**Hand-over after the customer visit: slim electric gripper**

The customer is a precision machining shop that makes tooling for robot arms and sells it through dealers. Their users assemble small parts on benches without compressed air. They need an electric two-jaw parallel gripper, about 1,500 a year. It sits in the upper middle of the market: accuracy sells it, but dealers do compare prices.

**Work**
- 50 N at each jaw, gripping up to 40 mm below the housing. The host can set less.
- 13 mm stroke per jaw, in 0.4 s or less.
- Parts up to 1 kg, sometimes held for minutes.
- 150 N along the gripper when a part is pressed home.
- Finger position repeats within 0.05 mm.

**Room**
- Grippers stand side by side at 35 mm pitch.
- At most 105 mm long without fingers, 80 mm across the open jaws, and 450 g.
- The cable duct runs beside the jaws. The cable leaves at a narrow side, turns towards the jaw end and stands out 50 mm at most. It must survive a 30 N tug.

**Must fit**
- Existing brackets, on either broad face: four M4 screws on 48.6 x 28.4 mm, with two 4 mm dowels midway along the short sides.
- Existing fingers: two M3 screws 10 mm apart along the travel, two 2.5 mm pins 6 mm apart across it.
- 24 V, 12 W at most. One cable carries RS485 and two inputs and outputs. The fitter chooses between bus and plain signals without opening the housing, and must see whether the unit is live.

**Surroundings and service**
- Indoors, 0 to 40 °C, IP40.
- Dealers must be able to change the electronics without disturbing the jaws.

**Their limits**
- Nobody there winds motors or builds miniature transmissions.
- The tooling budget covers small moulds only.

The designer's answer:

**What 50 N does at the end of a finger**

The grip force itself is small. The lever is the problem. I put the finger seats 4 mm below the housing, so the grip point lies up to 36 mm below the seat. The drive will push the jaw about 18 mm above the seat. That makes a couple of 50 N x 54 mm = 2.7 N m on each jaw, and a jaw can only be about 20 mm long if two of them are to meet in the middle of a narrow housing.

A plain slide is cheapest, but its reactions would sit about 13 mm apart, 208 N each. At a friction of 0.1 they would eat 42 N of the 50. So the jaws roll. Each jaw has a ground V on both sides and runs on two cages of four crossed 3 mm rollers, between two hardened rails. The rollers sit at 3.5 mm pitch and alternate in direction, so one side resists the couple mainly with its outer pair and the other with its inner pair. The worst roller sees 2,700 x 5.25 / (0.707 x 2 x (5.25² + 1.75²)) = 327 N. The drive also pushes 6 mm off centre, which adds about 37 N. A short peak of 68 N from the drive would bring the total to about 500 N, and a full-speed grip that stops the rotor, with 157 N at the rack, up to about 1,140 N for a moment. The static rating is 1,470 N.

The jaws run one behind the other in a single channel 16 mm wide. Two lanes side by side would allow longer jaws, but each would be half as wide and the fingers would need cranking to meet.

A cage travels half as far as its jaw. A 14 mm cage moving 6.5 mm needs 20.5 mm, so the rail pockets are 20.6 mm long and their ends stop the cages. With the jaw open, the innermost roller's contact line is still 0.85 mm inside the raceway. That is little, so ears on the jaw push a creeping cage back by its tab.

**From motor to jaws**

A screw with left and right threads would hold without power, but it lies across the housing and needs a right-angle stage to a lengthwise motor. One pinion between two opposed racks needs none, and it couples the jaws. The tooth forces on its two sides also cancel as radial load on the shaft.

The pinion has 16 teeth of module 0.5, a pitch radius of 4 mm. A 22 mm brushless motor gives 0.014 N m. Driving the pinion directly at 0.013 N m, it would give 0.013 x 0.85 / 0.008 = 1.4 N per jaw. Two planetary stages of 7:1 make 49:1. At an assumed 80% that is 0.5 N m at the pinion, and 0.5 x 0.85 / 0.008 = 53 N at each jaw. The customer can't build such a train, so motor and gearhead are bought as one unit. At 620 degrees a second the jaws move 43 mm/s, and 13 mm takes 0.30 s.

Each rack slides in a greased lane of the hard-anodised guide base, whose outer wall sets the mesh. A groove across the rack takes a tenon on the jaw, so the jaw's own position can't disturb the teeth. Pinion and racks are nitriding steel, hardened at finished size. The hard case is for the moment when a full-speed grip also stops the rotor: I estimate 157 N at a rack and 1,015 MPa on the flanks, against about 1,063 MPa allowed. That margin is thin and needs testing.

The gearhead carries the output shaft on two bearings, and a third in the guide base supports its free end. That bearing is bonded while the shaft centres it, so three seats in two housings needn't be bored in line.

**Three housing pieces, one outline**

Guide base, body and cap share 55 x 30 mm. A casting would save metal, but its die is beyond the tooling budget and the seats would still need machining. All three are milled: body and cap in 6061, the guide base in 7075, since it carries rails and lanes.

The body is a deep pocket above a 5 mm bulkhead. The motor stands on the bulkhead, which also keeps rack grease from the boards. The broad walls are only 2.5 mm thick, too thin for the host's M4 threads, so those run into the 6.5 mm thick narrow sides.

Gripping presses the outer ends of the guide base against the body and pulls its middle away. Its four M2.5 screws are in the middle: 2.7 N m over 25 mm is at most about 110 N for the pair on each side. Two dowels locate it, both towards the front, so it fits one way round.

**Heat, boards and cable**

Holding 50 N stalls the motor at 0.43 A: 0.43² x 12 ohm = 2.2 W for as long as the part is held. Two beads of silicone filler bridge motor and broad walls. At 3 W/m K and a mean gap of 2.3 mm they cost about 6 K. The housing has roughly 0.018 m² of surface, which at 10 W/m² K adds some 12 K.

The control board lies behind the motor. Its angle sensor reads a magnet on the motor shaft, where one turn is 25.1 / 49 = 0.51 mm of jaw travel. The same board carries lamp and mode switch, which reach the narrow side opposite the cable. The drive board stands beside the motor on an aluminium bracket, insulated by a thermal pad. Grip force is set through motor current.

The cable passes a moulded cone and a hot-set sleeve that turns it towards the jaws. The cone bonds to 5 mm of bare jacket: 30 N over 72 mm² is 0.4 MPa. The cable bends to 13.7 mm inside the sleeve, where 23 mm would be usual. It doesn't flex there, but 23 mm is already the figure for a fixed cable, so this stays open: either the cable's maker allows the tighter bend, or the sleeve's radius must grow from 16 to 25.3 mm. Begun at the cone's end, that would stand 19.5 + 25.3 + 4.6 = 49.4 mm out. No wire crosses a moving joint.

**Putting it together**

Knob, pins and finished cable go into the body first. The gear motor, with pinion, magnet and both boards, is lowered in and screwed from the jaw side; then the filler is dispensed. Rails, cages, jaws and racks are built into the guide base separately. A jaw enters at the middle and slides out between its cages, and its end plate then shuts the raceways. Set screws preload the rear rails. The base goes on with both jaws at their open stops, which times the racks. The dowels engage 2 mm before the teeth.

For service, the cap comes off and both boards lift out and unplug. Changing the motor is harder: the guide base must come off and the cured filler must be torn.

**Check against the brief**

- Grip 50 N at 40 mm: 53 N by calculation, but with assumed efficiencies, so to be tested. All four rollers of each cage stay between both raceways at both ends of travel.
- Lower force set by the host: provided through current; accuracy to be tested.
- Stroke and time: met, 13 mm in 0.30 s plus a few milliseconds of acceleration, of 0.4 s allowed.
- 1 kg: met where finger friction is at least 0.2, since 2 x 50 x 0.2 = 20 N is twice the weight. That holds only with the power on; in a power cut it is missed.
- Long holds: about 18 K rise from motor case to air by estimate, for the motor's 2.2 W alone in a gripper standing free; in a row at 35 mm pitch, with the heat of the boards and the brake added, and in the winding, to be tested.
- 150 N along the gripper: met where the part rests on a step in the fingers, since friction alone may hold only 20 N. All of it on one open jaw, 3.5 mm off the cage's middle, gives about 120 N on the worst roller, and under 500 N with the full grip on top. At a closed jaw's inner face, 12.6 mm off, it gives about 280 N, but there it works against the grip's couple.
- Repeatability 0.05 mm: to be tested. Tooth backlash is 0.06 mm and the tenon has 0.04 mm of play, but a grip always takes both up the same way.
- Pitch 35 mm: met by the gripper itself, 30 mm thick; 5 mm remain for a bracket and its screw heads. An M4 socket head alone is 4 mm high, so the customer must be asked how thick the existing brackets are.
- Length, width, mass: width met, at 68.6 of 80 mm over the end screws of the open jaws. Without the brake the gripper is 92.5 mm long and weighs about 400 g by estimate, which leaves 12.5 mm and 50 g. A body longer by that much takes 636 mm² x 12.5 mm = 8 cm³ of aluminium, or 21 g, so the brake itself may weigh 29 g. Whether one fits is open.
- Cable: met, 45.4 of 50 mm out and turned to the jaws. The 30 N tug is to be tested.
- Brackets and fingers: met, with M4 threads on 48.6 x 28.4 mm and 4 mm dowel holes midway on both broad faces, and M3 threads 10 mm and 2.5 mm pin holes 6 mm apart in each jaw.
- 12 W: missed until the current limit depends on speed, and then to be tested. At rated torque and full speed the motor takes 6.9 + 2.2 = 9.1 W, which leaves about 3 W for the boards and the brake. At its 0.55 A peak it would take 8.9 + 3.6 = 12.5 W there, so the controller must allow more than 0.43 A only below half speed, where the motor takes at most 4.5 + 3.6 = 8.1 W. So far it has only the fixed 0.55 A limit.
- Bus, signals, selector and lamp: met, as the cable's eight cores carry supply, RS485, two inputs and two outputs, and the knob can be moved and the lamp seen from outside.
- IP40: the jaw slots stay covered with gaps of 0.3 mm at most; the 1 mm wire test is still to be done.
- 0 to 40 °C: to be tested with the long hold.
- Electronics service: met, since both boards come out at the cap's end while the guide base stays on.
- Tooling: met, with small moulds only; the largest is for the cone, 22 mm across.
- Price: not costed; quotes for 1,500 a year are needed before release.

The main trade-off is that the model has no brake. A brake would lengthen the stack behind the motor, and the brief doesn't ask for one. Without power the grip is lost, so the host must keep the 24 V on while a stopped arm holds a part. That is no help in a power cut or when the cable tears, and a part of up to 1 kg could then fall on someone at the bench. A safe hold without power is therefore missed. Before release the gripper must get a brake that keeps up the grip when the power fails, and must be shown to hold a 1 kg part with the supply unplugged.

On the rotor, 50 N at each jaw takes 50 x 0.008 / 49 = 0.0082 N m, before friction helps. Three things have to be worked out: a brake of that torque within 12.5 mm and 29 g, a coil that shares the 3 W with the boards and doesn't overheat a long hold, and how far the rotor turns back before the brake bites. A turn is 0.51 mm of jaw travel, and from then on only the spring in fingers and gears keeps up the grip.

design.py (build123d, millimetres) builds the pieces and their assembly, and ends with product, the parts list, where each made piece names the folder of its shop programs. Its other words: bodies: what moves as one, the first standing still; joins: how the copies of a body hold; joints: a tree, each at 0 in the pose drawn; after: joints that move first; holds_by: the pair that keeps a setting, or hand, or load; flexible: thin and springy; stops: copies that meet at the end of a range; loops: pins that close a linkage; couples: gears, screws, belts and cables; cables: drawn only; order: each copy with the way it comes from, and how far; show: about six seconds of the product at work; stands: false if it is held, hung or bolted down; mounted: what a wall, door or bench holds; along: threaded on before the wire is fixed; part_of: the larger machine; in_place: wound, tied or threaded where it sits; carries: the load of its use; yearly: how many are made in a year; spec: the ratings, loads, sizes and flows of such a product; drives: what moves each axis; tools: tool points with their payload; unit: two parts of one bought reducer or screw; harnesses: wires and cables with their ends, holds and runs, cut to length; tolerances: datums, sizes and fits that matter, by piece. Part 1 of 2:

FILE: design.py
"""Slim electric parallel gripper: a brushless gear motor turns one pinion between two racks, whose jaws run on crossed rollers."""

import math

from build123d import *


# Housing: guide base, body and cap share one outline
WIDTH, THICK, CORNER_R = 55, 30, 0.5
GUIDE_Z, GUIDE_H, BODY_H, CAP_H = 4, 17.5, 64, 7
BODY_Z = GUIDE_Z + GUIDE_H
CAP_Z = BODY_Z + BODY_H
SEAM = 0.15  # broken edges between the three
LEAD_IN = 0.3  # chamfer at seats and pin holes

# Threads: clearance hole and tap drill by diameter
CLEAR = {2: 2.2, 2.5: 2.7, 3: 3.4}
TAP_DRILL = {2: 1.6, 2.5: 2.05, 3: 2.5, 4: 3.3}
RUN_OUT = {2: 0.8, 2.5: 1, 3: 1, 4: 1.5}  # drilled on under a blind thread
REAMER_RUN_OUT = 0.5

# Body; heights from its jaw-side face
MOUNT_X, MOUNT_Z, MOUNT_PITCH = 24.3, 31.9, 14.2
MOUNT_THREADS = [(x, MOUNT_Z + z) for x in (-MOUNT_X, MOUNT_X) for z in (-MOUNT_PITCH, MOUNT_PITCH)]  # M4, for the host's bracket
MOUNT_PINS = [(x, MOUNT_Z) for x in (-MOUNT_X, MOUNT_X)]  # 4 H7, for ISO 8734 dowels
MOUNT_THREAD_DEPTH, MOUNT_PIN_D, MOUNT_PIN_DEPTH = 8, 4, 4.5  # the back has the same holes and panel line
MOUNT_EDGE = 0.2  # broken mouths of all six
PANEL_HALF = [(21.8, 0.9), (21.8, 9.8), (16, 15.6), (16, 54.7), (12.3, 58.4)]
PANEL_LINE = PANEL_HALF + [(-x, z) for x, z in reversed(PANEL_HALF)]
PANEL_DEPTH = 0.35  # engraved with a 90 degree point
BOSS_Z = 52.7
KNOB_Y, KNOB_Z = -2, 56.3
LAMP_Y, LAMP_Z = 7.5, 60.2
BULKHEAD = 5  # the wall that carries the gear motor
CAVITY_L, CAVITY_W, CAVITY_R = 42, 25, 6.5
BAY_W, BAY_R, BAY_DEPTH, SWITCH_WALL = 19.2, 2.1, 11, 1.2  # the bay for switch and lamp

# Cap
CAP_FLANGE = 2.7
RELIEF_L, RELIEF_W, RELIEF_R = 7, 6, 3.2
CAP_SCREW_INSET = 3
CAP_SCREWS = [(sx * (WIDTH / 2 - CAP_SCREW_INSET), sy * (THICK / 2 - CAP_SCREW_INSET)) for sx, sy in ((1, 1), (-1, 1), (-1, -1), (1, -1))]
CAP_THREAD_DEPTH = 6
LOCK_WASHER = 0.7
LIP_H, LIP_WALL, LIP_PLAY, CAP_ROOF = 1.2, 1.2, 0.1, 1.5  # the lip centres the cap in the cavity

# Guide base; heights from its underside
CHANNEL_W, CHANNEL_H = 16, 8.5
NOTCH_D, NOTCH_DEPTH, NOTCH_Z = 2.8, 0.6, 4.5  # lets a grease needle in beside the jaw
NOTCHES = [(side * (CHANNEL_W / 2 + NOTCH_DEPTH - NOTCH_D / 2), NOTCH_Z) for side in (-1, 1)]
RAIL_X, RAIL_BACK = 16, 13
POCKET_L, POCKET_R, PRELOAD_GAP = 20.6, 2.1, 0.15  # a pocket's ends place its two rails and stop its two cages
POCKET_W = 2 * RAIL_BACK + PRELOAD_GAP
POCKETS = [(side * RAIL_X, PRELOAD_GAP / 2) for side in (-1, 1)]
EAR_ROOM = 17.4  # across the middle, and between the rails' tops
LANE_DEPTH, LANE_X, LANE_Y = 5, (-21, 26), (3.45, 7.85)  # a rack slides in its greased lane, backed by the outer wall
LANE_Z = BODY_Z - LANE_DEPTH  # above the finger seats
PINION_ROOM_D = 10.4
BEARING_D, BEARING_W, BEARING_PARTING_D, BEARING_SHOULDER_D = 7, 2.5, 4.9, 6.55  # MR74ZZ
BEARING_SEAT_D = 7.12  # the shaft centres the bearing here while its compound cures, in line with the gearhead's two
GUIDE_SCREW_X, GUIDE_SCREW_Y = 2.4, 11.4  # between the rails, where no jaw covers them
GUIDE_SCREWS = [(sx * GUIDE_SCREW_X, sy * GUIDE_SCREW_Y) for sy in (1, -1) for sx in (-1, 1)]
GUIDE_HOLE_D, GUIDE_SINK_R, GUIDE_SINK, GUIDE_THREAD_DEPTH = 2.9, 2.4, 5.9, 6
GUIDE_RECESS = (2 * (GUIDE_SCREW_X + GUIDE_SINK_R), 2 * (GUIDE_SCREW_Y + GUIDE_SINK_R), GUIDE_SINK_R)
DOWEL_D, DOWEL_L, DOWEL_OUT, DOWEL_HOLE = 3, 12, 7, 7.5  # they guide the base 2 mm before the teeth meet
DOWEL_PRESS_D, DOWEL_SLIP_D = 2.98, 3.02  # reamed in body and guide base
DOWELS = [(side * RAIL_X, -10.6) for side in (-1, 1)]  # both in front, so that the base fits one way only

# Jaws, rollers and rails; heights from the finger seats
STROKE, CLOSED_GAP = 13, 1  # stroke of each jaw, and the gap between the seats when the jaws meet
TO_CLOSE = 6
TO_OPEN = STROKE - TO_CLOSE
JAW_X = TO_CLOSE  # inner face of the right jaw
JAW_L, JAW_W, SEAT_L = 19.5, 15.4, 18.2
JAW_TOP = 12.2
SEAT_W, SEAT_H = 11, 2  # finger seat
SEAT_X = (CLOSED_GAP + SEAT_L) / 2
JAW_EDGE = 0.3
FINGER_THREAD_DEPTH, FINGER_PIN_D, FINGER_PIN_DEPTH = 4, 2.5, 3.2  # M3, and 2.5 H7 for ISO 8734 dowels
FINGER_THREADS = [(SEAT_X + x, 0) for x in (-5, 5)]
FINGER_PINS = [(SEAT_X, y) for y in (-3, 3)]
POST_X, POST_Y, POST_L, POST_W, POST_TOP = 4.5, 6.05, 7, 2, 16.3  # rises through the base, behind the rack's teeth
TENON_X, TENON_L, TENON_TOP = 5.4, 3.2, 19.2  # the rack drives it at the height of the mesh
PLATE_W, PLATE_T, PLATE_SINK_D, PLATE_SINK = 15, 1.5, 5.5, 0.6
END_SCREW_Y, END_SCREW_Z, END_HEAD_D, END_HEAD_H = 4.4, 8.5, 4.8, 0.9
END_SCREW_L, END_THREAD_DEPTH = 4, 3.8
# All four rollers of a cage stay between both raceways. 50 N on a 40 mm finger loads the worst with 330 N, of 1470 N static (ISO 14728-2)
ROLLER_D, ROLLER_L, ROLLER_PITCH, ROLLERS = 3, 2.8, 3.5, 4
ROLLER_Z, ROLLER_GAP, ROLLER_MARGIN = 6.5, 0.6, 0.85  # the margin is what the open jaw has left of its raceway
ROLLER_Y, RAIL_Y = (JAW_W + ROLLER_GAP) / 2, JAW_W / 2 + ROLLER_GAP
VEE = ROLLER_D / 2 * math.sqrt(2)  # from the roller line to the root of a 90 degree raceway
VEE_RELIEF_W = 0.5  # run-out for the grinding wheel
CAGE_L, CAGE_H, CAGE_T = ROLLERS * ROLLER_PITCH, 4.8, 0.4
CAGE_TAB_L, CAGE_TAB_TOP, CAGE_PLAY = 4, 11.8, 0.2
OPEN_CAGE_X = STROKE + ROLLER_MARGIN + (ROLLERS - 1) * ROLLER_PITCH / 2
CAGE_X = OPEN_CAGE_X - TO_OPEN / 2  # a cage travels half as far as its jaw
EAR_W, EAR_Z, EAR_RAMP = 16.8, 10.2, 2.4  # the jaw's ears take a creeping cage along by its tab
EAR_L = OPEN_CAGE_X - CAGE_TAB_L / 2 - CAGE_PLAY - STROKE
EAR_HALF = [(0, JAW_W / 2), (EAR_RAMP, EAR_W / 2), (EAR_L, EAR_W / 2)]
JAW_ENTRY = OPEN_CAGE_X - CAGE_L / 2 + CAGE_PLAY - JAW_L  # a jaw goes in with its inner face here, clear of its rollers
SLOT_W, SLOT_X = 2.4, (JAW_ENTRY + POST_X - POST_L / 2 - CAGE_PLAY, STROKE + POST_X + POST_L / 2)  # its outer end stops the post
RAIL_L, RAIL_W, RAIL_CORNER, RAIL_STEP_Z = 20.4, RAIL_BACK - RAIL_Y, 1.4, 9.9
RAIL_HOLES, RAIL_THREAD_DEPTH = [(-7, 2.7), (7, 2.7)], 3.2  # from the middle of the raceway face
RAIL_SCREWS = [(sx * RAIL_X + x, sy * (RAIL_Y + y)) for sy in (1, -1) for sx in (-1, 1) for x, y in RAIL_HOLES]
RAIL_HOLE_D, RAIL_SINK_D, RAIL_SINK = 2.9, 4.9, 5.5  # room to shift the rail for preload
PRELOAD_XS, PRELOAD_Z = [sx * RAIL_X + x for sx in (-1, 1) for x in (-4, 4)], 9.5

# Racks and pinion
MODULE, PINION_TEETH, PINION_SHIFT, PRESSURE_ANGLE, BACKLASH = 0.5, 16, 0.3, 20, 0.03  # backlash of each gear
FLANK_HRC, NITRIDE_DEPTH = 60, 0.1  # pinion and racks are nitrided after hobbing, and run in grease
PINION_R = MODULE * PINION_TEETH / 2
PINION_TIP_R = PINION_R + MODULE * (1 + PINION_SHIFT)
PINION_Z, PINION_W, PINION_LEAD_IN = LANE_Z + 0.3, 5, 0.4
OPEN, CLOSED = math.degrees(-TO_OPEN / PINION_R), math.degrees(TO_CLOSE / PINION_R)  # the pinion's angles
RACK_Y = PINION_R + PINION_SHIFT * MODULE  # reference line
RACK_X, RACK_H, RACK_R = (-13.8, 17.8), 4.8, 1  # long enough to cover the post's slot wherever the jaw doesn't
RACK_Z = LANE_Z + (LANE_DEPTH - RACK_H) / 2
RACK_PLAY, RACK_LEAD_IN = 0.05, 0.5
RACK_BACK = LANE_Y[1] - RACK_PLAY - RACK_Y
RACK_GAPS = [k * math.pi * MODULE for k in range(-7, 6)]
KEY_X, KEY_W, KEY_DEPTH = JAW_X + TENON_X, TENON_L + 0.04, 2.8  # this groove is open across, so the jaw's place doesn't set the mesh

# Gear motor; heights from its mounting face
MOTOR_Z = BODY_Z + BULKHEAD
MOTOR_D, MOTOR_TOP = 22, 48
PILOT_D, PILOT_L, FLANGE_T = 10, 3, 4
FLANGE_SCREWS = [(8.5 * math.cos(math.radians(a)), 8.5 * math.sin(math.radians(a))) for a in (0, 120, 240)]
FLANGE_SINK_D, FLANGE_SINK = 4.2, 2.2
SHAFT_D, SHAFT_FLAT, SHAFT_L = 4, 1.5, 12.5  # flat from the axis
COLLAR_D, COLLAR_T = 5, 0.5  # locate the shaft on its bearings
GEAR_MODULE, SUN_TEETH, PLANET_TEETH, SUN_SHIFT, SUN_BORE = 0.25, 12, 30, 0.3, 1.5
RING_TEETH = SUN_TEETH + 2 * PLANET_TEETH
STAGE_RATIO = 1 + RING_TEETH / SUN_TEETH
ORBIT_R = GEAR_MODULE * (SUN_TEETH + PLANET_TEETH) / 2
PLANET_W, PLANET_PIN_D, CARRIER_D, CARRIER_T, END_PLAY = 4.5, 2, 15, 2.2, 0.1
OUTPUT_STAGE_Z = 6.7
INPUT_STAGE_Z = OUTPUT_STAGE_Z + PLANET_W + CARRIER_T + 2 * END_PLAY
RING_TOP = INPUT_STAGE_Z + PLANET_W + END_PLAY
PLANETS = [(z, a) for z in (OUTPUT_STAGE_Z, INPUT_STAGE_Z) for a in (0, 120, 240)]
FRONT_BELL_T, REAR_BELL_T = 4, 4.5
STATOR_D, STATOR_Z, STATOR_L, TOOTH_W, COILS = 20.6, 25.3, 15, 2.4, 6
YOKE_R, SHOE_W, COIL_R, COIL_T, COIL_H = 8.9, 4.4, 5.9, 1.6, 2.4
ROTOR_D, AIR_GAP, ROTOR_SHAFT_D = 10, 0.3, 2
MOTOR_BEARING_D, MOTOR_BEARING_W, OUTPUT_BEARING_D, OUTPUT_BEARING_W = 5, 2.5, 8, 3  # MR52ZZ and MR84ZZ
LEAD_EXIT, LEAD_BOSS = (8.5, 9.3, 45.3), (6, 2.4, 3.4)
REAR_SCREWS = [(0, 7.5), (7.5, 0), (0, -7.5)]
BRACKET_SCREW, BRACKET_SINK_D = (-7.5, 0), 4.5  # holds the bracket until the board's screws do
REAR_PILOT_D, REAR_PILOT_BORE, REAR_PILOT_L = 9.5, 8.2, 1.5
FILLER_W, FILLER_H = 7, 20  # leads the motor's heat into each broad wall

# Encoder, bracket and boards
REAR_Z = MOTOR_Z + MOTOR_TOP
MAGNET_D, MAGNET_T, MAGNET_SEAT_D = 6, 1.5, 6.05
HUB_D, HUB_BORE, HUB_NECK_D, HUB_NECK, HUB_H, HUB_SUNK = 7.6, 2.02, 4.6, 2.2, 4.6, 1.5
BRACKET_T, BRACKET_R, BRACKET_X, BRACKET_HOLE_D = 2, 2, 11.7, REAR_PILOT_D + 0.2
BRACKET_NECK_Y, BRACKET_NECK_W = 1.8, 6.4  # the bend stands between the link's plug and the motor's leads
SPACER_D, SPACER_H = 4, 3
CONTROL_Z, CONTROL_T = REAR_Z + BRACKET_T + SPACER_H, 1.2
CONTROL_HALF = [(-9.5, 12), (15.5, 12), (19.8, 8.8), (23, 8.8)]
CONTROL_OUTLINE = [(x, -y) for x, y in CONTROL_HALF] + CONTROL_HALF[::-1]
DRIVE_W, DRIVE_H, DRIVE_T = 24, 32, 1
DRIVE_PAD_T, PAD_HOLE_D = 0.3, 2.4
DRIVE_Z = MOTOR_Z + 1 + DRIVE_H / 2
DRIVE_SCREWS = [(-8.5, 6), (8.5, -12.5)]  # across and up from the board's middle
LINK_Y, MOTOR_PLUG_Y = -5, 6.1  # middles of the plugs between the boards, and of the motor's
BRACKET_SEAT_R, BRACKET_SHOULDER, BRACKET_LEG_W = 11.7, BRACKET_X - BRACKET_R, 23

# Switch and lamp
KNOB_W, KNOB_H, KNOB_OUT, KNOB_R = 3.6, 3, 4, 0.4
KNOB_TRAVEL, KNOB_OVERTRAVEL, KNOB_PLAY, KNOB_SLOT_R = 2, 0.15, 0.2, 0.8  # the slot stops the knob within the fork's play
KNOB_SLOT = (KNOB_W + KNOB_TRAVEL + 2 * KNOB_OVERTRAVEL, KNOB_H + 2 * KNOB_PLAY, KNOB_SLOT_R)
SHUTTER_W, SHUTTER_H, SHUTTER_T, SHUTTER_GAP = 11.6, 4.2, 1, 0.1  # the knob's flange closes its slot from inside
KNOB_STEM = SHUTTER_GAP + SWITCH_WALL + KNOB_OUT
FORK_GAP, FORK_T, FORK_L = 1.9, 1.2, 1.8
SWITCH_X, SWITCH_L, SWITCH_W, SWITCH_H, LEVER, LEVER_L = 21, 9, 3.6, 3.5, 1.5, 2
SLIDER = (2.4, 4, 2.4)
SWITCH_Y = KNOB_Y + KNOB_TRAVEL / 2
KNOB_PIN_D, KNOB_PIN_L, KNOB_PIN_DEPTH = 1.5, 8, 3  # two pins behind the flange take a push on the knob
KNOB_PINS = [(WIDTH / 2 - SWITCH_WALL - SHUTTER_T - 2 * SHUTTER_GAP - KNOB_PIN_D / 2, SWITCH_Y + y) for y in (-4.3, 4.3)]
PEG_D, PEG_H, PEG_HOLE_D, PEG_PITCH = 0.8, 0.5, 0.9, 6.8  # the switch's locating pegs
SWITCH_LEG, SWITCH_LEG_PITCH = (2, 0.6, 0.3), 2.5
LENS_D, LENS_RIM, LENS_H = 4.4, 0.4, 1.2
LENS_HOLE_D, LENS_SHANK_D, LENS_SHANK_L = 3, 2.85, 4
DRAFT = 1

# Cable boss
BOSS_ROOT_D, BOSS_TIP_D, BOSS_L, BOSS_EDGE_R = 22, 17.6, 19.5, 0.5
ELBOW_D, ELBOW_R, ELBOW_REACH, ELBOW_DROP = 9.2, 16, 40.8, 43
CABLE_D, ELBOW_START = 4.6, 15  # the boss bonds to the bare jacket between insert and elbow
INSERT_HOLE_D = 13  # passes the cable's JST GH plug, 12 across its corners
SPIGOT_D, SPIGOT_L, SPIGOT_FLAT, SPIGOT_NOTCH_W = INSERT_HOLE_D - 0.06, 6.5, 5.7, 3.4
BOSS_SCREW_X, BOSS_SCREW_L = (SPIGOT_L - WIDTH) / 2, 5
INSERT_FLANGE_D, INSERT_FLANGE_T, INSERT_D, INSERT_L = 17, 2, 13, 10
INSERT_GROOVE_Z, INSERT_GROOVE_W, INSERT_GROOVE_D, INSERT_FLAT = 4.5, 3, 10, 7.2  # key the overmould

UP = (Align.CENTER, Align.CENTER, Align.MIN)
DOWN = (Align.CENTER, Align.CENTER, Align.MAX)
OUTWARD = Rot(0, -90, 0)  # turns z to the way the cable leaves


def facing_down(z):
    """A plane on an underside; its y runs against the piece's."""
    return Plane((0, 0, z), x_dir=(1, 0, 0), z_dir=(0, 0, -1))


def flipped(points):
    return [(x, -y) for x, y in points]


def turned(profile):
    """A solid of revolution about z through (radius, z) points."""
    with BuildPart() as part:
        with BuildSketch(Plane.XZ):
            Polygon(*profile, align=None)
        revolve(axis=Axis.Z)
    return part.part


def drill_point(d):
    return d / 2 / math.tan(math.radians(70))


def tapped_hole(d, depth):
    """A blind thread below z = 0, with its run-out and drill point."""
    core, drilled = TAP_DRILL[d], depth + RUN_OUT[d]
    return turned([(0, 0), (d / 2, 0), (d / 2, -depth), (core / 2, -depth), (core / 2, -drilled), (0, -drilled - drill_point(core))])


def pin_hole(d, depth, edge=0.1):
    """A reamed blind hole below z = 0, with a lead-in and a flat floor under the reamer's reach."""
    r = d / 2
    return turned([(0, 0), (r + edge, 0), (r, -edge), (r, -depth), (r - 0.1, -depth), (r - 0.1, -depth - REAMER_RUN_OUT), (0, -depth - REAMER_RUN_OUT)])


def gear_outline(module, teeth, shift=0.0, backlash=BACKLASH, addendum=1.0, dedendum=1.25):
    """Involute teeth, the first one on +x."""
    alpha, pitch_r = math.radians(PRESSURE_ANGLE), module * teeth / 2
    base_r, tip_r, root_r = pitch_r * math.cos(alpha), pitch_r + module * (addendum + shift), pitch_r - module * (dedendum - shift)
    half = (module * (math.pi / 2 + 2 * shift * math.tan(alpha)) - backlash) / (2 * pitch_r) + math.tan(alpha) - alpha
    start_r = max(base_r, root_r)
    radii = [start_r + (tip_r - start_r) * share for share in (0, 0.1, 0.3, 0.6, 1)]

    def flank(r, side):
        roll = math.acos(min(base_r / r, 1))
        angle = side * (half - math.tan(roll) + roll)
        return r * math.cos(angle), r * math.sin(angle)

    with BuildSketch() as tooth:
        with BuildLine():
            for side in (-1, 1):
                Line((0, 0), flank(start_r, side))
                Spline(*[flank(r, side) for r in radii])
            RadiusArc(flank(tip_r, 1), flank(tip_r, -1), tip_r)
        make_face()
        Circle(root_r - module, mode=Mode.SUBTRACT)
    with BuildSketch() as outline:
        Circle(root_r)
        with PolarLocations(0, teeth):
            add(tooth.sketch)
    return outline.sketch


def raceway_section(y, z):
    """The square that crossed rollers fill, with the relief at both roots; across x."""
    with BuildSketch(Plane.YZ) as section:
        with Locations((y, z)):
            Rectangle(ROLLER_D, ROLLER_D, rotation=45)
            Rectangle(2 * VEE, VEE_RELIEF_W)
    return section.sketch


def panel_groove():
    """The engraved line of the front face."""
    face = Plane.XZ.offset(THICK / 2)
    with BuildPart() as groove:
        with BuildLine(face):
            Polyline(*PANEL_LINE)
        with BuildSketch(Plane.XY.offset(PANEL_LINE[0][1])):
            with Locations((PANEL_LINE[0][0], -THICK / 2)):
                Polygon((0, PANEL_DEPTH), (-2 * PANEL_DEPTH, -PANEL_DEPTH), (2 * PANEL_DEPTH, -PANEL_DEPTH), align=None)
        sweep(transition=Transition.RIGHT)
        with Locations(face), Locations(PANEL_LINE[0], PANEL_LINE[-1]):
            Cone(0, 2 * PANEL_DEPTH, 2 * PANEL_DEPTH)
    return groove.part


def make_body():
    with BuildPart() as body:
        with BuildSketch():
            RectangleRounded(WIDTH, THICK, CORNER_R)
        extrude(amount=BODY_H)
        chamfer(body.edges().filter_by(Plane.XY), SEAM)
        top = Plane.XY.offset(BODY_H)
        with BuildSketch(top):
            RectangleRounded(CAVITY_L, CAVITY_W, CAVITY_R)
        extrude(amount=BULKHEAD - BODY_H, mode=Mode.SUBTRACT)
        with BuildSketch(top):
            RectangleRounded(WIDTH / 2 - SWITCH_WALL, BAY_W, BAY_R, align=(Align.MIN, Align.CENTER))
        extrude(amount=-BAY_DEPTH, mode=Mode.SUBTRACT)
        with Locations(top.offset(-BAY_DEPTH)), Locations(*KNOB_PINS):
            Hole(KNOB_PIN_D / 2, KNOB_PIN_DEPTH)
        with Locations(top):
            with Locations(*CAP_SCREWS):
                add(tapped_hole(3, CAP_THREAD_DEPTH), mode=Mode.SUBTRACT)
            with Locations((BOSS_SCREW_X, 0)):
                Hole(3 / 2, BODY_H - BOSS_Z)
        # bulkhead: gearhead seat and screws, dowels and threads for the guide base
        Cylinder(PILOT_D / 2, BULKHEAD, align=UP, mode=Mode.SUBTRACT)
        chamfer(body.edges().filter_by(GeomType.CIRCLE).filter_by(lambda e: abs(e.radius - PILOT_D / 2) < 1e-6), LEAD_IN)
        with Locations(facing_down(0)):
            with Locations(*flipped(FLANGE_SCREWS)):
                CounterBoreHole(CLEAR[2] / 2, FLANGE_SINK_D / 2, FLANGE_SINK, BULKHEAD)
            with Locations(*flipped(DOWELS)):
                CounterSinkHole(DOWEL_PRESS_D / 2, DOWEL_D / 2 + LEAD_IN, BULKHEAD, 90)
            with Locations(*flipped(GUIDE_SCREWS)):
                add(tapped_hole(2.5, GUIDE_THREAD_DEPTH), mode=Mode.SUBTRACT)
        # broad faces
        for turn in (0, 180):
            with Locations(Rot(0, 0, turn)):
                add(panel_groove(), mode=Mode.SUBTRACT)
                with Locations(Plane.XZ.offset(THICK / 2)):
                    with Locations(*MOUNT_THREADS):
                        add(tapped_hole(4, MOUNT_THREAD_DEPTH), mode=Mode.SUBTRACT)
                        Cone(4 / 2, 4 / 2 + MOUNT_EDGE, MOUNT_EDGE, align=DOWN, mode=Mode.SUBTRACT)
                    with Locations(*MOUNT_PINS):
                        add(pin_hole(MOUNT_PIN_D, MOUNT_PIN_DEPTH, MOUNT_EDGE), mode=Mode.SUBTRACT)
        # narrow faces
        with BuildSketch(Plane.YZ):
            with Locations((0, BOSS_Z)):
                Circle(INSERT_HOLE_D / 2)
        extrude(amount=-WIDTH / 2, mode=Mode.SUBTRACT)
        with BuildSketch(Plane.YZ):
            with Locations((LAMP_Y, LAMP_Z)):
                Circle(LENS_HOLE_D / 2)
            with Locations((SWITCH_Y, KNOB_Z)):
                RectangleRounded(*KNOB_SLOT)
        extrude(amount=WIDTH / 2, mode=Mode.SUBTRACT)
    return body.part


def make_cap():
    with BuildPart() as cap:
        with BuildSketch():
            RectangleRounded(WIDTH, THICK, CORNER_R)
        extrude(amount=CAP_FLANGE)
        chamfer(cap.edges().group_by(Axis.Z)[0], SEAM)
        with BuildSketch(Plane.XY.offset(CAP_FLANGE)) as crown:
            Rectangle(WIDTH, THICK)
            with GridLocations(WIDTH, THICK, 2, 2):
                RectangleRounded(2 * RELIEF_L, 2 * RELIEF_W, RELIEF_R, mode=Mode.SUBTRACT)
            fillet([v for v in crown.vertices() if abs(v.X) > WIDTH / 2 - 0.01 or abs(v.Y) > THICK / 2 - 0.01], CORNER_R)
        extrude(amount=CAP_H - CAP_FLANGE)
        chamfer(cap.edges().group_by(Axis.Z)[-1], SEAM)
        with BuildSketch():
            RectangleRounded(CAVITY_L - 2 * LIP_PLAY, CAVITY_W - 2 * LIP_PLAY, CAVITY_R)
        extrude(amount=-LIP_H)
        chamfer(cap.edges().group_by(Axis.Z)[0], LEAD_IN)
        with BuildSketch(Plane.XY.offset(-LIP_H)):
            RectangleRounded(CAVITY_L - 2 * (LIP_PLAY + LIP_WALL), CAVITY_W - 2 * (LIP_PLAY + LIP_WALL), CAVITY_R - LIP_WALL)
        extrude(amount=LIP_H + CAP_H - CAP_ROOF, mode=Mode.SUBTRACT)
        with Locations(*CAP_SCREWS):
            Hole(CLEAR[3] / 2)
    return cap.part


def make_guide_base():
    with BuildPart() as base:
        with BuildSketch():
            RectangleRounded(WIDTH, THICK, CORNER_R)
        extrude(amount=GUIDE_H)
        chamfer(base.edges().filter_by(Plane.XY), SEAM)
        # jaw side: rail pockets, channel, recess for the screws and grease notches
        with BuildSketch():
            with Locations(*POCKETS):
                RectangleRounded(POCKET_L, POCKET_W, POCKET_R)
        extrude(amount=CHANNEL_H, mode=Mode.SUBTRACT)
        chamfer(base.edges(Select.LAST).group_by(Axis.Z)[0], LEAD_IN)
        with BuildSketch():
            Rectangle(WIDTH, CHANNEL_W)
            Rectangle(2 * RAIL_X, EAR_ROOM)
        extrude(amount=CHANNEL_H, mode=Mode.SUBTRACT)
        with BuildSketch():
            RectangleRounded(*GUIDE_RECESS)
        extrude(amount=GUIDE_SINK, mode=Mode.SUBTRACT)
        with Locations(*GUIDE_SCREWS):
            Hole(GUIDE_HOLE_D / 2)
        with Locations(Plane.YZ), Locations(*NOTCHES):
            Hole(NOTCH_D / 2)
        # body side: rack lanes, post slots, pinion room and blind bearing seat
        top = Plane.XY.offset(GUIDE_H)
        with BuildSketch(top):
            Circle(PINION_ROOM_D / 2)
            with PolarLocations(0, 2), Locations((sum(LANE_X) / 2, sum(LANE_Y) / 2)):
                RectangleRounded(LANE_X[1] - LANE_X[0], LANE_Y[1] - LANE_Y[0], POCKET_R)
        extrude(amount=-LANE_DEPTH, mode=Mode.SUBTRACT)
        with BuildSketch(top):
            with PolarLocations(0, 2), Locations((sum(SLOT_X) / 2, POST_Y)):
                SlotOverall(SLOT_X[1] - SLOT_X[0], SLOT_W)
        extrude(amount=CHANNEL_H - GUIDE_H, mode=Mode.SUBTRACT)
        with Locations((0, 0, GUIDE_H - LANE_DEPTH)):
            Hole(BEARING_SHOULDER_D / 2, BEARING_W + REAMER_RUN_OUT)
            Hole(BEARING_SEAT_D / 2, BEARING_W)
            Cone(BEARING_SEAT_D / 2, BEARING_SEAT_D / 2 + LEAD_IN, LEAD_IN, align=DOWN, mode=Mode.SUBTRACT)
        with Locations(top):
            with Locations(*RAIL_SCREWS):
                CounterBoreHole(RAIL_HOLE_D / 2, RAIL_SINK_D / 2, RAIL_SINK)
            with Locations(*DOWELS):
                add(pin_hole(DOWEL_SLIP_D, DOWEL_HOLE, LEAD_IN), mode=Mode.SUBTRACT)
        with BuildSketch(Plane.XZ):
            with Locations(*[(x, PRELOAD_Z - GUIDE_Z) for x in PRELOAD_XS]):
                Circle(2 / 2)
        extrude(amount=-THICK / 2, mode=Mode.SUBTRACT)
    return base.part


def make_jaw():
    """Origin in the plane of the finger seat, at the inner face."""
    with BuildPart() as jaw:
        with BuildSketch(Plane.XY.offset(SEAT_H)):
            Rectangle(JAW_L, JAW_W, align=(Align.MIN, Align.CENTER))
        extrude(amount=JAW_TOP - SEAT_H)
        chamfer(jaw.edges().group_by(Axis.Z)[0].filter_by(Axis.X), JAW_EDGE)
        with BuildSketch() as seat:
            with Locations((SEAT_X, 0)):
                Rectangle(SEAT_L, SEAT_W)
            chamfer(seat.vertices(), JAW_EDGE)
        extrude(amount=SEAT_H)
        with BuildSketch(Plane.XY.offset(EAR_Z)):
            Polygon(*flipped(EAR_HALF), *reversed(EAR_HALF), align=None)
        extrude(amount=JAW_TOP - EAR_Z)
        with BuildSketch(Plane.XY.offset(JAW_TOP)):
            with Locations((POST_X, POST_Y)):
                SlotOverall(POST_L, POST_W)
        extrude(amount=POST_TOP - JAW_TOP)
        with Locations((TENON_X, POST_Y, POST_TOP)):
            Box(TENON_L, POST_W, TENON_TOP - POST_TOP, align=UP)
        for side in (-1, 1):
            extrude(raceway_section(side * ROLLER_Y, ROLLER_Z), amount=JAW_L, mode=Mode.SUBTRACT)
        with Locations(Plane.YZ.offset(JAW_L)), Locations((-END_SCREW_Y, END_SCREW_Z), (END_SCREW_Y, END_SCREW_Z)):
            add(tapped_hole(2, END_THREAD_DEPTH), mode=Mode.SUBTRACT)
        with Locations(facing_down(0)):
            with Locations(*FINGER_THREADS):
                add(tapped_hole(3, FINGER_THREAD_DEPTH), mode=Mode.SUBTRACT)
            with Locations(*flipped(FINGER_PINS)):
                add(pin_hole(FINGER_PIN_D, FINGER_PIN_DEPTH), mode=Mode.SUBTRACT)
    return jaw.part


def make_end_plate():
    """Closes the jaw's raceways, and keeps the rollers in. Lies on its back, origin between the screws."""
    with BuildPart() as plate:
        with BuildSketch():
            with Locations((0, (SEAT_H + JAW_TOP) / 2 - END_SCREW_Z)):
                Rectangle(PLATE_W, JAW_TOP - SEAT_H)
        extrude(amount=PLATE_T)
        with Locations((-END_SCREW_Y, 0, PLATE_T), (END_SCREW_Y, 0, PLATE_T)):
            CounterBoreHole(CLEAR[2] / 2, PLATE_SINK_D / 2, PLATE_SINK)
    return plate.part


def make_rail():
    """Origin on the underside, in the middle of the raceway face; the rail lies toward +y."""
    with BuildPart() as rail:
        with BuildSketch() as plan:
            Rectangle(RAIL_L, RAIL_W, align=(Align.CENTER, Align.MIN))
            chamfer(plan.vertices().group_by(Axis.Y)[-1], RAIL_CORNER)
        extrude(amount=CHANNEL_H)
        with Locations((0, -RAIL_Y, RAIL_STEP_Z - GUIDE_Z)):
            Box(RAIL_L, EAR_ROOM, CHANNEL_H, align=UP, mode=Mode.SUBTRACT)
        extrude(raceway_section(ROLLER_Y - RAIL_Y, ROLLER_Z - GUIDE_Z), amount=RAIL_L / 2, both=True, mode=Mode.SUBTRACT)
        with Locations(Plane.XY.offset(CHANNEL_H)), Locations(*RAIL_HOLES):
            add(tapped_hole(2.5, RAIL_THREAD_DEPTH), mode=Mode.SUBTRACT)
    return rail.part


def make_roller_cage():
    """With its tab up it fits either way round."""
    with BuildPart() as cage:
        Box(CAGE_L, CAGE_T, CAGE_H)
        Box(CAGE_TAB_L, CAGE_T, CAGE_TAB_TOP - ROLLER_Z, align=UP)
        for k in range(ROLLERS):
            with Locations(((k - (ROLLERS - 1) / 2) * ROLLER_PITCH, 0, 0)):
                Cylinder(ROLLER_D / 2, ROLLER_L, rotation=(45 if k % 2 else -45, 0, 0))
    return cage.part


def make_rack():
    """Origin on the reference line, abreast of the pinion; the teeth point to -y."""
    slope, half_gap = math.tan(math.radians(PRESSURE_ANGLE)), (math.pi * MODULE / 2 + BACKLASH) / 2
    root, tip = 1.25 * MODULE, -MODULE
    with BuildPart() as rack:
        with BuildSketch():
            with Locations((RACK_X[0], tip)):
                RectangleRounded(RACK_X[1] - RACK_X[0], RACK_BACK - tip, RACK_R, align=Align.MIN)
        extrude(amount=RACK_H)
        chamfer(rack.edges().group_by(Axis.Z)[-1], RACK_LEAD_IN)
        with BuildSketch():
            with Locations(*[(x, 0) for x in RACK_GAPS]):
                Polygon(*[(side * (half_gap - y * slope), y) for side, y in ((-1, tip), (1, tip), (1, root), (-1, root))], align=None)
        extrude(amount=RACK_H, mode=Mode.SUBTRACT)
        with Locations((KEY_X, 0, 0)):
            Box(KEY_W, THICK, KEY_DEPTH, align=UP, mode=Mode.SUBTRACT)
    return rack.part


def make_pinion():
    with BuildPart() as pinion:
        extrude(gear_outline(MODULE, PINION_TEETH, PINION_SHIFT), amount=PINION_W)
        add(turned([(0, 0), (PINION_TIP_R - PINION_LEAD_IN, 0), (PINION_TIP_R - PINION_LEAD_IN + PINION_W, PINION_W), (0, PINION_W)]), mode=Mode.INTERSECT)
        with BuildSketch():  # D bore for the gearhead's 4 mm shaft
            Circle(SHAFT_D / 2)
            with Locations((SHAFT_FLAT, 0)):
                Rectangle(SHAFT_D, SHAFT_D, align=(Align.MIN, Align.CENTER), mode=Mode.SUBTRACT)
        extrude(amount=PINION_W, mode=Mode.SUBTRACT)
    return pinion.part


def make_magnet_hub():
    with BuildPart() as hub:
        Cylinder(HUB_NECK_D / 2, HUB_NECK, align=UP)
        with Locations((0, 0, HUB_NECK)):
            Cylinder(HUB_D / 2, HUB_H - HUB_NECK, align=UP)
        with Locations((0, 0, HUB_H)):
            CounterBoreHole(HUB_BORE / 2, MAGNET_SEAT_D / 2, MAGNET_T)
        chamfer(hub.edges().group_by(Axis.Z)[0].sort_by(SortBy.RADIUS)[0], LEAD_IN)
    return hub.part


def make_board_bracket():
    """Lies on the motor's rear face, round its pilot; its leg hangs beside the motor and carries the drive board."""
    middle = DRIVE_Z - REAR_Z
    with BuildPart() as bracket:
        with BuildSketch():
            SlotCenterPoint((BRACKET_SEAT_R, 0), (0, 0), 2 * BRACKET_SEAT_R)
            split(bisect_by=Plane.YZ.offset(BRACKET_SHOULDER), keep=Keep.BOTTOM)
            Circle(BRACKET_HOLE_D / 2, mode=Mode.SUBTRACT)
            with Locations(*REAR_SCREWS):
                Circle(CLEAR[2] / 2, mode=Mode.SUBTRACT)
        extrude(amount=BRACKET_T)
        with Locations((*BRACKET_SCREW, BRACKET_T)):
            CounterSinkHole(CLEAR[2] / 2, BRACKET_SINK_D / 2, counter_sink_angle=90)
        with BuildSketch(Plane.YZ.offset(BRACKET_SHOULDER)):
            with Locations((BRACKET_NECK_Y, 0)):
                Rectangle(BRACKET_NECK_W, BRACKET_T, align=Align.MIN)
        revolve(axis=Axis((BRACKET_SHOULDER, 0, -BRACKET_R), (0, 1, 0)), revolution_arc=90)
        with BuildSketch(Plane.YZ.offset(BRACKET_X)):
            with Locations((BRACKET_NECK_Y, -BRACKET_R)):
                Rectangle(BRACKET_NECK_W, -middle, align=(Align.MIN, Align.MAX))
            with Locations((0, middle)):
                RectangleRounded(BRACKET_LEG_W, DRIVE_H, BRACKET_R)
                with Locations(*DRIVE_SCREWS):
                    Circle(2 / 2, mode=Mode.SUBTRACT)
        extrude(amount=BRACKET_T)
    return bracket.part


def make_control_board():
    with BuildPart() as board:
        with BuildSketch():
            Polygon(*CONTROL_OUTLINE, align=None)
            with Locations(*REAR_SCREWS):
                Circle(CLEAR[2] / 2, mode=Mode.SUBTRACT)
            with Locations((SWITCH_X, SWITCH_Y)), GridLocations(0, PEG_PITCH, 1, 2):
                Circle(PEG_HOLE_D / 2, mode=Mode.SUBTRACT)
        extrude(amount=CONTROL_T)
    return board.part


def drive_plate(thickness, hole_d):
    with BuildPart() as plate:
        with BuildSketch():
            Rectangle(DRIVE_W, DRIVE_H)
            with Locations(*DRIVE_SCREWS):
                Circle(hole_d / 2, mode=Mode.SUBTRACT)
        extrude(amount=thickness)
    return plate.part


def make_drive_board():
    return drive_plate(DRIVE_T, CLEAR[2])


def make_thermal_pad():
    """Insulates the drive board from its bracket, and passes its heat on."""
    return drive_plate(DRIVE_PAD_T, PAD_HOLE_D)


def make_gap_filler():
    """Fills the wedge between motor and wall. Origin on the motor's axis."""
    with BuildPart() as filler:
        Box(FILLER_W, CAVITY_W / 2, FILLER_H, align=(Align.MAX, Align.MIN, Align.CENTER))
        Hole(MOTOR_D / 2)
    return filler.part


def make_lens():
    with BuildPart() as lens:
        with BuildSketch(Plane.XZ):
            with BuildLine():
                r = LENS_SHANK_D / 2
                Polyline((0, LENS_H), (0, -LENS_SHANK_L), (r - LEAD_IN, -LENS_SHANK_L), (r, LEAD_IN - LENS_SHANK_L), (r, 0), (LENS_D / 2, 0), (LENS_D / 2, LENS_RIM))
                TangentArc((0, LENS_H), (LENS_D / 2, LENS_RIM), tangent=(1, 0))
            make_face()
        revolve(axis=Axis.Z)
    return lens.part


def make_switch_knob():
    """The stem points up from the shutter; the fork below takes the switch's lever."""
    with BuildPart() as knob:
        with BuildSketch():
            RectangleRounded(SHUTTER_W, SHUTTER_H, KNOB_R)
        extrude(amount=-SHUTTER_T)
        with BuildSketch():
            RectangleRounded(KNOB_W, KNOB_H, KNOB_R)
        extrude(amount=KNOB_STEM, taper=DRAFT / 2)
        with BuildSketch(Plane.XY.offset(-SHUTTER_T)):
            with GridLocations(FORK_GAP + FORK_T, 0, 2, 1):
                Rectangle(FORK_T, KNOB_H)
        extrude(amount=-FORK_L)
    return knob.part


def make_boss_insert():
    """The flange seats on the body at z = 0. A set screw in the spigot's notch holds it and clocks the elbow."""
    with BuildPart() as insert:
        Cylinder(SPIGOT_D / 2, SPIGOT_L, align=DOWN)
        chamfer(insert.edges().sort_by(Axis.Z)[0], LEAD_IN)
        Cylinder(INSERT_FLANGE_D / 2, INSERT_FLANGE_T, align=UP)
        Cylinder(INSERT_D / 2, INSERT_L, align=UP)
        with BuildSketch(Plane.XZ):
            with Locations((INSERT_GROOVE_D / 2, INSERT_GROOVE_Z)):
                Rectangle(INSERT_D, INSERT_GROOVE_W, align=Align.MIN)
        revolve(axis=Axis.Z, mode=Mode.SUBTRACT)
        with Locations((SPIGOT_FLAT, 0, -SPIGOT_L / 2)):
            Box(SPIGOT_D, SPIGOT_D, SPIGOT_NOTCH_W, align=(Align.MIN, Align.CENTER, Align.CENTER), mode=Mode.SUBTRACT)
        with Locations((INSERT_FLAT, 0, 0)):
            Box(INSERT_D, INSERT_D, INSERT_FLANGE_T, align=(Align.MIN, Align.CENTER, Align.MIN), mode=Mode.SUBTRACT)
        with Locations(facing_down(-SPIGOT_L)):
            CounterSinkHole(CABLE_D / 2, CABLE_D / 2 + 2 * LEAD_IN, counter_sink_angle=90)
    return insert.part


def make_cable_elbow():
    """A thick sleeve, pushed over the cable and set to its bend hot. Origin on the body's narrow face."""
    with BuildPart() as elbow:
        with BuildLine(Plane.XZ):
            FilletPolyline((-ELBOW_START, 0), (-ELBOW_REACH, 0), (-ELBOW_REACH, -ELBOW_DROP), radius=ELBOW_R)
        with BuildSketch(Plane.YZ.offset(-ELBOW_START)):
            Circle(ELBOW_D / 2)
            Circle(CABLE_D / 2, mode=Mode.SUBTRACT)
        sweep()
    return elbow.part


def make_cable_boss():
    """A cone along z, moulded over the insert, the cable and the end of the elbow."""
    insert = make_boss_insert()
    with BuildPart() as boss:
        Cone(BOSS_ROOT_D / 2, BOSS_TIP_D / 2, BOSS_L, align=UP)
        fillet(boss.edges().sort_by(Axis.Z)[-1], BOSS_EDGE_R)
        with Locations((0, 0, BOSS_L)):
            CounterBoreHole(CABLE_D / 2, ELBOW_D / 2, BOSS_L - ELBOW_START)
        add(insert, mode=Mode.SUBTRACT)
    return boss.part


# The gear motor is bought as one unit


def ring(bore, d, width):
    with BuildPart() as part:
        Cylinder(d / 2, width, align=UP)
        Hole(bore / 2)
    return part.part


def make_gearhead_flange():
    with BuildPart() as flange:
        Cylinder(MOTOR_D / 2, FLANGE_T, align=UP)
        Cylinder(PILOT_D / 2 - 0.01, PILOT_L, align=DOWN)
        chamfer(flange.edges().sort_by(Axis.Z)[0], LEAD_IN)
        Hole(OUTPUT_BEARING_D / 2)
        with Locations(*FLANGE_SCREWS):
            Hole(2 / 2)
    return flange.part


def make_ring_gear():
    spaces = Rot(0, 0, 180 / RING_TEETH) * gear_outline(GEAR_MODULE, RING_TEETH, -SUN_SHIFT, -BACKLASH, addendum=1.25, dedendum=0.8)
    with BuildPart() as gear:
        Cylinder(MOTOR_D / 2, RING_TOP - FLANGE_T, align=UP)
        extrude(spaces, amount=RING_TOP - FLANGE_T, mode=Mode.SUBTRACT)
    return gear.part


def make_planet_gear():
    with BuildPart() as gear:
        extrude(gear_outline(GEAR_MODULE, PLANET_TEETH, -SUN_SHIFT), amount=PLANET_W)
        Hole(PLANET_PIN_D / 2)
    return gear.part


def make_sun_gear():
    with BuildPart() as gear:
        extrude(gear_outline(GEAR_MODULE, SUN_TEETH, SUN_SHIFT), amount=PLANET_W)
        Hole(SUN_BORE / 2)
    return gear.part


def carrier():
    """A disc under z = 0 with three planet pins."""
    with BuildPart() as part:
        Cylinder(CARRIER_D / 2, CARRIER_T, align=DOWN)
        with PolarLocations(ORBIT_R, 3):
            Cylinder(PLANET_PIN_D / 2 - 0.02, PLANET_W, align=UP)
    return part.part


def make_input_carrier():
    """Carries the first planets, and the second stage's sun."""
    with BuildPart() as part:
        add(carrier())
        extrude(Pos(0, 0, -CARRIER_T) * gear_outline(GEAR_MODULE, SUN_TEETH, SUN_SHIFT), amount=-PLANET_W - END_PLAY)
    return part.part


def make_output_shaft():
    face = OUTPUT_STAGE_Z - END_PLAY
    with BuildPart() as shaft:
        add(Pos(0, 0, face) * carrier())
        with Locations((0, 0, face)):
            Cylinder(SHAFT_D / 2 - 0.01, face + SHAFT_L, align=DOWN)
        chamfer(shaft.edges().sort_by(Axis.Z)[0], LEAD_IN)
        with Locations((0, 0, FLANGE_T + END_PLAY / 2), (0, 0, -PILOT_L - END_PLAY / 2 - COLLAR_T)):
            Cylinder(COLLAR_D / 2, COLLAR_T, align=UP)
        with Locations((SHAFT_FLAT - 0.01, 0, PINION_Z + PINION_W - MOTOR_Z)):
            Box(SHAFT_D, SHAFT_D, SHAFT_L, align=(Align.MIN, Align.CENTER, Align.MAX), mode=Mode.SUBTRACT)
    return shaft.part


def make_output_bearing():
    return ring(SHAFT_D + 0.02, OUTPUT_BEARING_D, OUTPUT_BEARING_W)


def make_motor_case():
    with BuildPart() as case:
        Cylinder(MOTOR_D / 2, MOTOR_TOP - REAR_BELL_T - RING_TOP, align=UP)
        with Locations((0, 0, FRONT_BELL_T)):
            Cylinder(STATOR_D / 2, MOTOR_TOP, align=UP, mode=Mode.SUBTRACT)
            CounterBoreHole(ROTOR_SHAFT_D, MOTOR_BEARING_D / 2, MOTOR_BEARING_W)
    return case.part


def make_motor_end_bell():
    """Origin on the rear face."""
    x, y, z = LEAD_EXIT
    with BuildPart() as bell:
        Cylinder(MOTOR_D / 2, REAR_BELL_T, align=DOWN)
        chamfer(bell.edges().sort_by(Axis.Z)[-1], 1)
        with Locations((x, y, z - MOTOR_TOP)):
            Box(*LEAD_BOSS, align=(Align.MAX, Align.CENTER, Align.CENTER))
        CounterBoreHole(MOTOR_BEARING_D / 2, MOTOR_BEARING_D / 2 + 0.5, REAR_BELL_T - MOTOR_BEARING_W)
        add(ring(REAR_PILOT_BORE, REAR_PILOT_D, REAR_PILOT_L))
        chamfer(bell.edges().group_by(Axis.Z)[-1].sort_by(SortBy.RADIUS)[-1], LEAD_IN)
        with Locations(*REAR_SCREWS, BRACKET_SCREW):
            Hole(2 / 2)
    return bell.part


def make_motor_stator():
    with BuildPart() as stator:
        with BuildSketch():
            Circle(STATOR_D / 2)
            Circle(YOKE_R, mode=Mode.SUBTRACT)
            with PolarLocations(0, COILS):
                Rectangle(YOKE_R, TOOTH_W, align=(Align.MIN, Align.CENTER))
                Rectangle(COIL_R, SHOE_W, align=(Align.MIN, Align.CENTER))
            Circle(ROTOR_D / 2 + AIR_GAP, mode=Mode.SUBTRACT)
        extrude(amount=STATOR_L)
    return stator.part


def make_motor_coil():
    with BuildPart() as coil:
        with BuildSketch(Plane.YZ):
            RectangleRounded(TOOTH_W + 2 * COIL_T, STATOR_L + 2 * COIL_T, COIL_T)
            Rectangle(TOOTH_W, STATOR_L, mode=Mode.SUBTRACT)
        extrude(amount=COIL_H)
    return coil.part


def make_motor_rotor():
    start = RING_TOP + FRONT_BELL_T + END_PLAY / 2
    with BuildPart() as rotor:
        with Locations((0, 0, INPUT_STAGE_Z)):
            Cylinder(SUN_BORE / 2, RING_TOP - INPUT_STAGE_Z, align=UP)
        with Locations((0, 0, RING_TOP)):
            Cylinder(ROTOR_SHAFT_D / 2, MOTOR_TOP - HUB_SUNK + HUB_H - MAGNET_T - END_PLAY - RING_TOP, align=UP)
        with Locations((0, 0, start)):
            Cylinder(ROTOR_SHAFT_D / 2 + 0.4, MOTOR_TOP - REAR_BELL_T - END_PLAY / 2 - start, align=UP)
        with Locations((0, 0, STATOR_Z)):
            Cylinder(ROTOR_D / 2, STATOR_L, align=UP)
    return rotor.part


def make_motor_bearing():
    return ring(ROTOR_SHAFT_D + 0.04, MOTOR_BEARING_D, MOTOR_BEARING_W)


# Standard parts


def make_bearing_inner_ring():
    return ring(SHAFT_D, BEARING_PARTING_D, BEARING_W)


def make_bearing_outer_ring():
    return ring(BEARING_PARTING_D + 0.06, BEARING_D, BEARING_W)


def make_encoder_magnet():
    with BuildPart() as magnet:
        Cylinder(MAGNET_D / 2, MAGNET_T, align=UP)
        chamfer(magnet.edges().filter_by(GeomType.CIRCLE), 0.15)
    return magnet.part


def make_spacer():
    return ring(CLEAR[2], SPACER_D, SPACER_H)


def make_knob_pin():
    """ISO 8752, as pressed in."""
    with BuildPart() as pin:
        Cylinder(KNOB_PIN_D / 2, KNOB_PIN_L, align=UP)
        chamfer(pin.edges().filter_by(GeomType.CIRCLE), 0.15)
        Hole(KNOB_PIN_D / 2 - 0.3)
        Box(KNOB_PIN_D, 0.18, KNOB_PIN_L, align=(Align.MAX, Align.CENTER, Align.MIN), mode=Mode.SUBTRACT)
    return pin.part


def make_dowel():
    with BuildPart() as dowel:
        Cylinder(DOWEL_D / 2, DOWEL_L, align=UP)
        chamfer(dowel.edges().filter_by(GeomType.CIRCLE), 0.2)
    return dowel.part


def make_mode_switch():
    """Hangs under the board at z = 0; its slider runs along y."""
    with BuildPart() as switch:
        Box(SWITCH_W, SWITCH_L, SWITCH_H, align=DOWN)
        with GridLocations(0, PEG_PITCH, 1, 2):
            Cylinder(PEG_D / 2, PEG_H, align=UP)
        with Locations((-SWITCH_W / 2, 0)), GridLocations(0, SWITCH_LEG_PITCH, 1, 3):
            Box(*SWITCH_LEG, align=(Align.MAX, Align.CENTER, Align.MAX))
        with Locations((0, 0, -SWITCH_H / 2)):
            Box(SLIDER[0] + 0.1, SLIDER[1] + KNOB_TRAVEL, SLIDER[2] + 0.1, mode=Mode.SUBTRACT)
            Box(SWITCH_W, LEVER + KNOB_TRAVEL + 0.1, LEVER + 0.1, align=(Align.MIN, Align.CENTER, Align.CENTER), mode=Mode.SUBTRACT)
    return switch.part


def make_switch_slider():
    with BuildPart() as slider:
        Box(*SLIDER)
        Box(SWITCH_W / 2 + LEVER_L, LEVER, LEVER, align=(Align.MIN, Align.CENTER, Align.CENTER))
    return slider.part


def shank(d, length):
    """The first points of a screw's profile, round its tip; the length counts from z = 0."""
    tip = 0.12 * d
    return [(0, -length), (d / 2 - tip, -length), (d / 2, tip - length)]


def with_socket(profile, key, depth):
    """A screw of that profile with a hexagon socket in its top."""
    with BuildPart() as screw:
        add(turned(profile))
        with BuildSketch(Plane.XY.offset(profile[-1][1])):
            RegularPolygon(key / 2, 6, major_radius=False)
        extrude(amount=-depth, mode=Mode.SUBTRACT)
    return screw.part


def with_cross(profile, span, depth):
    """A screw of that profile with a cross recess in its top."""
    top = profile[-1][1]
    with BuildPart() as screw:
        add(turned(profile))
        for plane in (Plane.XZ, Plane.YZ):
            with BuildSketch(plane):
                Polygon((-span / 2, top), (-span / 6, top - depth), (span / 6, top - depth), (span / 2, top), align=None)
            extrude(amount=span / 10, both=True, mode=Mode.SUBTRACT)
    return screw.part


def make_cap_screw():
    """Its captive lock washer is drawn as part of the head"""
    w = LOCK_WASHER
    return with_socket([*shank(3, 8 - w), (1.5, 0), (2.75, 0), (2.75, w + 2.85), (2.6, w + 3), (0, w + 3)], 2.5, 1.6)


def make_gearhead_screw():
    return with_socket([*shank(2, 6), (1, 0), (1.9, 0), (1.9, 1.8), (1.75, 2), (0, 2)], 1.5, 1.1)


def make_guide_screw(length=16):
    return with_socket([*shank(2.5, length), (1.25, 0), (2.25, 0), (2.25, 2.25), (2.05, 2.5), (0, 2.5)], 2, 1.4)


def make_rail_screw():
    return make_guide_screw(6)

def make_boss_screw():
    return with_socket([*shank(3, BOSS_SCREW_L), (1.5, 0), (0, 0)], 1.5, 2)


def make_preload_screw():
    return with_socket([*shank(2, 2), (1, 0), (0, 0)], 0.9, 0.8)


def make_pan_screw(length=4):
    return with_cross([*shank(2, length), (1, 0), (2, 0), (2, 0.7), (1.7, 1.25), (1.2, 1.6), (0, 1.6)], 2, 1.1)


def make_board_screw():
    return make_pan_screw(10)


def make_bracket_screw():
    r = BRACKET_SINK_D / 2
    return with_socket([*shank(2, 6), (1, 1 - r), (r, 0), (0, 0)], 1.3, 0.9)


def make_end_screw():
    r = END_HEAD_D / 2
    with BuildPart() as screw:
        add(with_cross([*shank(2, END_SCREW_L), (1, 0), (r, 0), (r, END_HEAD_H), (0, END_HEAD_H)], 2.6, 1.2))
        fillet(screw.edges().group_by(Axis.Z)[-1].filter_by(GeomType.CIRCLE), 0.7)
    return screw.part


# Places
SIDES = [Rot(0, 0, 0), Rot(0, 0, 180)]  # the right jaw's set, and the left one's
CABLE_Z = BODY_Z + BOSS_Z
PAD_X = BRACKET_X + BRACKET_T
CABLE_X, JACKET_END = -WIDTH / 2 - ELBOW_REACH, 5 - WIDTH / 2


def facing_right(x, y, z):
    return Location(Plane((x, y, z), x_dir=(0, 1, 0), z_dir=(1, 0, 0)))


def planet_centre(z, angle):
    return [ORBIT_R * math.cos(math.radians(angle)), ORBIT_R * math.sin(math.radians(angle)), MOTOR_Z + z]


def planet_place(z, angle):
    return Location(planet_centre(z, angle), (0, 0, 180 / PLANET_TEETH + angle * (1 + SUN_TEETH / PLANET_TEETH)))


if __name__ == "__main__":
    jaw, end_plate, end_screw, rack, rail, cage = make_jaw(), make_end_plate(), make_end_screw(), make_rack(), make_rail(), make_roller_cage()
    planet, coil, motor_bearing, output_bearing = make_planet_gear(), make_motor_coil(), make_motor_bearing(), make_output_bearing()
    cap_screw, gearhead_screw, guide_screw, rail_screw, preload_screw = make_cap_screw(), make_gearhead_screw(), make_guide_screw(), make_rail_screw(), make_preload_screw()
    pan_screw, board_screw, spacer, knob_pin, dowel, filler = make_pan_screw(), make_board_screw(), make_spacer(), make_knob_pin(), make_dowel(), make_gap_filler()
    assembly = Compound(children=[
        Location((0, 0, BODY_Z)) * make_body(),  # Body-1
        Location((0, 0, CAP_Z)) * make_cap(),  # Cap-1
        *[Location((x, y, CAP_Z + CAP_FLANGE)) * cap_screw for x, y in CAP_SCREWS],  # Cap screw
        Location((-WIDTH / 2, 0, CABLE_Z)) * OUTWARD * make_cable_boss(),  # Cable boss-1
        Location((-WIDTH / 2, 0, CABLE_Z)) * make_cable_elbow(),  # Cable elbow-1
        Location((-WIDTH / 2, 0, CABLE_Z)) * OUTWARD * make_boss_insert(),  # Boss insert-1
        Location((BOSS_SCREW_X, 0, CABLE_Z + SPIGOT_FLAT + BOSS_SCREW_L)) * make_boss_screw(),  # Boss screw-1
        facing_right(WIDTH / 2, LAMP_Y, BODY_Z + LAMP_Z) * make_lens(),  # Lens-1
        facing_right(WIDTH / 2 - SWITCH_WALL - SHUTTER_GAP, KNOB_Y, BODY_Z + KNOB_Z) * make_switch_knob(),  # Switch knob-1
        *[Location((x, y, CAP_Z - BAY_DEPTH - KNOB_PIN_DEPTH)) * knob_pin for x, y in KNOB_PINS],  # Knob pin
        Location((0, 0, GUIDE_Z)) * make_guide_base(),  # Guide base-1
        *[Location((x, y, BODY_Z - DOWEL_OUT)) * dowel for x, y in DOWELS],  # Dowel
        *[Location((x, y, GUIDE_Z + GUIDE_SINK), (180, 0, 0)) * guide_screw for x, y in GUIDE_SCREWS],  # Guide screw
        *[Location((x, 0, GUIDE_Z)) * side * Location((0, RAIL_Y, 0)) * rail for x in (RAIL_X, -RAIL_X) for side in SIDES],  # Rail
        *[Location((x, y, BODY_Z - RAIL_SINK)) * rail_screw for x, y in RAIL_SCREWS],  # Rail screw
        *[Location((x, THICK / 2, PRELOAD_Z), (-90, 0, 0)) * preload_screw for x in PRELOAD_XS],  # Preload screw
        *[Location((x, y, ROLLER_Z)) * cage for x in (CAGE_X, -CAGE_X) for y in (ROLLER_Y, -ROLLER_Y)],  # Roller cage
        *[side * Location((JAW_X, 0, 0)) * jaw for side in SIDES],  # Jaw
        *[side * facing_right(JAW_X + JAW_L, 0, END_SCREW_Z) * end_plate for side in SIDES],  # End plate
        *[side * facing_right(JAW_X + JAW_L + PLATE_T - PLATE_SINK, y, END_SCREW_Z) * end_screw for side in SIDES for y in (-END_SCREW_Y, END_SCREW_Y)],  # End screw
        *[side * Location((0, RACK_Y, RACK_Z)) * rack for side in SIDES],  # Rack
        Location((0, 0, PINION_Z)) * make_pinion(),  # Pinion-1
        Location((0, 0, LANE_Z - BEARING_W)) * make_bearing_outer_ring(),  # Bearing outer ring-1
        Location((0, 0, LANE_Z - BEARING_W)) * make_bearing_inner_ring(),  # Bearing inner ring-1
        Location((0, 0, MOTOR_Z)) * make_gearhead_flange(),  # Gearhead flange-1
        *[Location((x, y, BODY_Z + FLANGE_SINK), (180, 0, 0)) * gearhead_screw for x, y in FLANGE_SCREWS],  # Gearhead screw
        *[Location((0, 0, MOTOR_Z + z)) * output_bearing for z in (-PILOT_L, FLANGE_T - OUTPUT_BEARING_W)],  # Output bearing
        Location((0, 0, MOTOR_Z)) * make_output_shaft(),  # Output shaft-1
        Location((0, 0, MOTOR_Z + FLANGE_T)) * make_ring_gear(),  # Ring gear-1
        *[planet_place(z, angle) * planet for z, angle in PLANETS],  # Planet gear
        Location((0, 0, MOTOR_Z + INPUT_STAGE_Z - END_PLAY)) * make_input_carrier(),  # Input carrier-1
        Location((0, 0, MOTOR_Z + INPUT_STAGE_Z)) * make_sun_gear(),  # Sun gear-1
        Location((0, 0, MOTOR_Z + RING_TOP)) * make_motor_case(),  # Motor case-1
        Location((0, 0, MOTOR_Z + STATOR_Z)) * make_motor_stator(),  # Motor stator-1
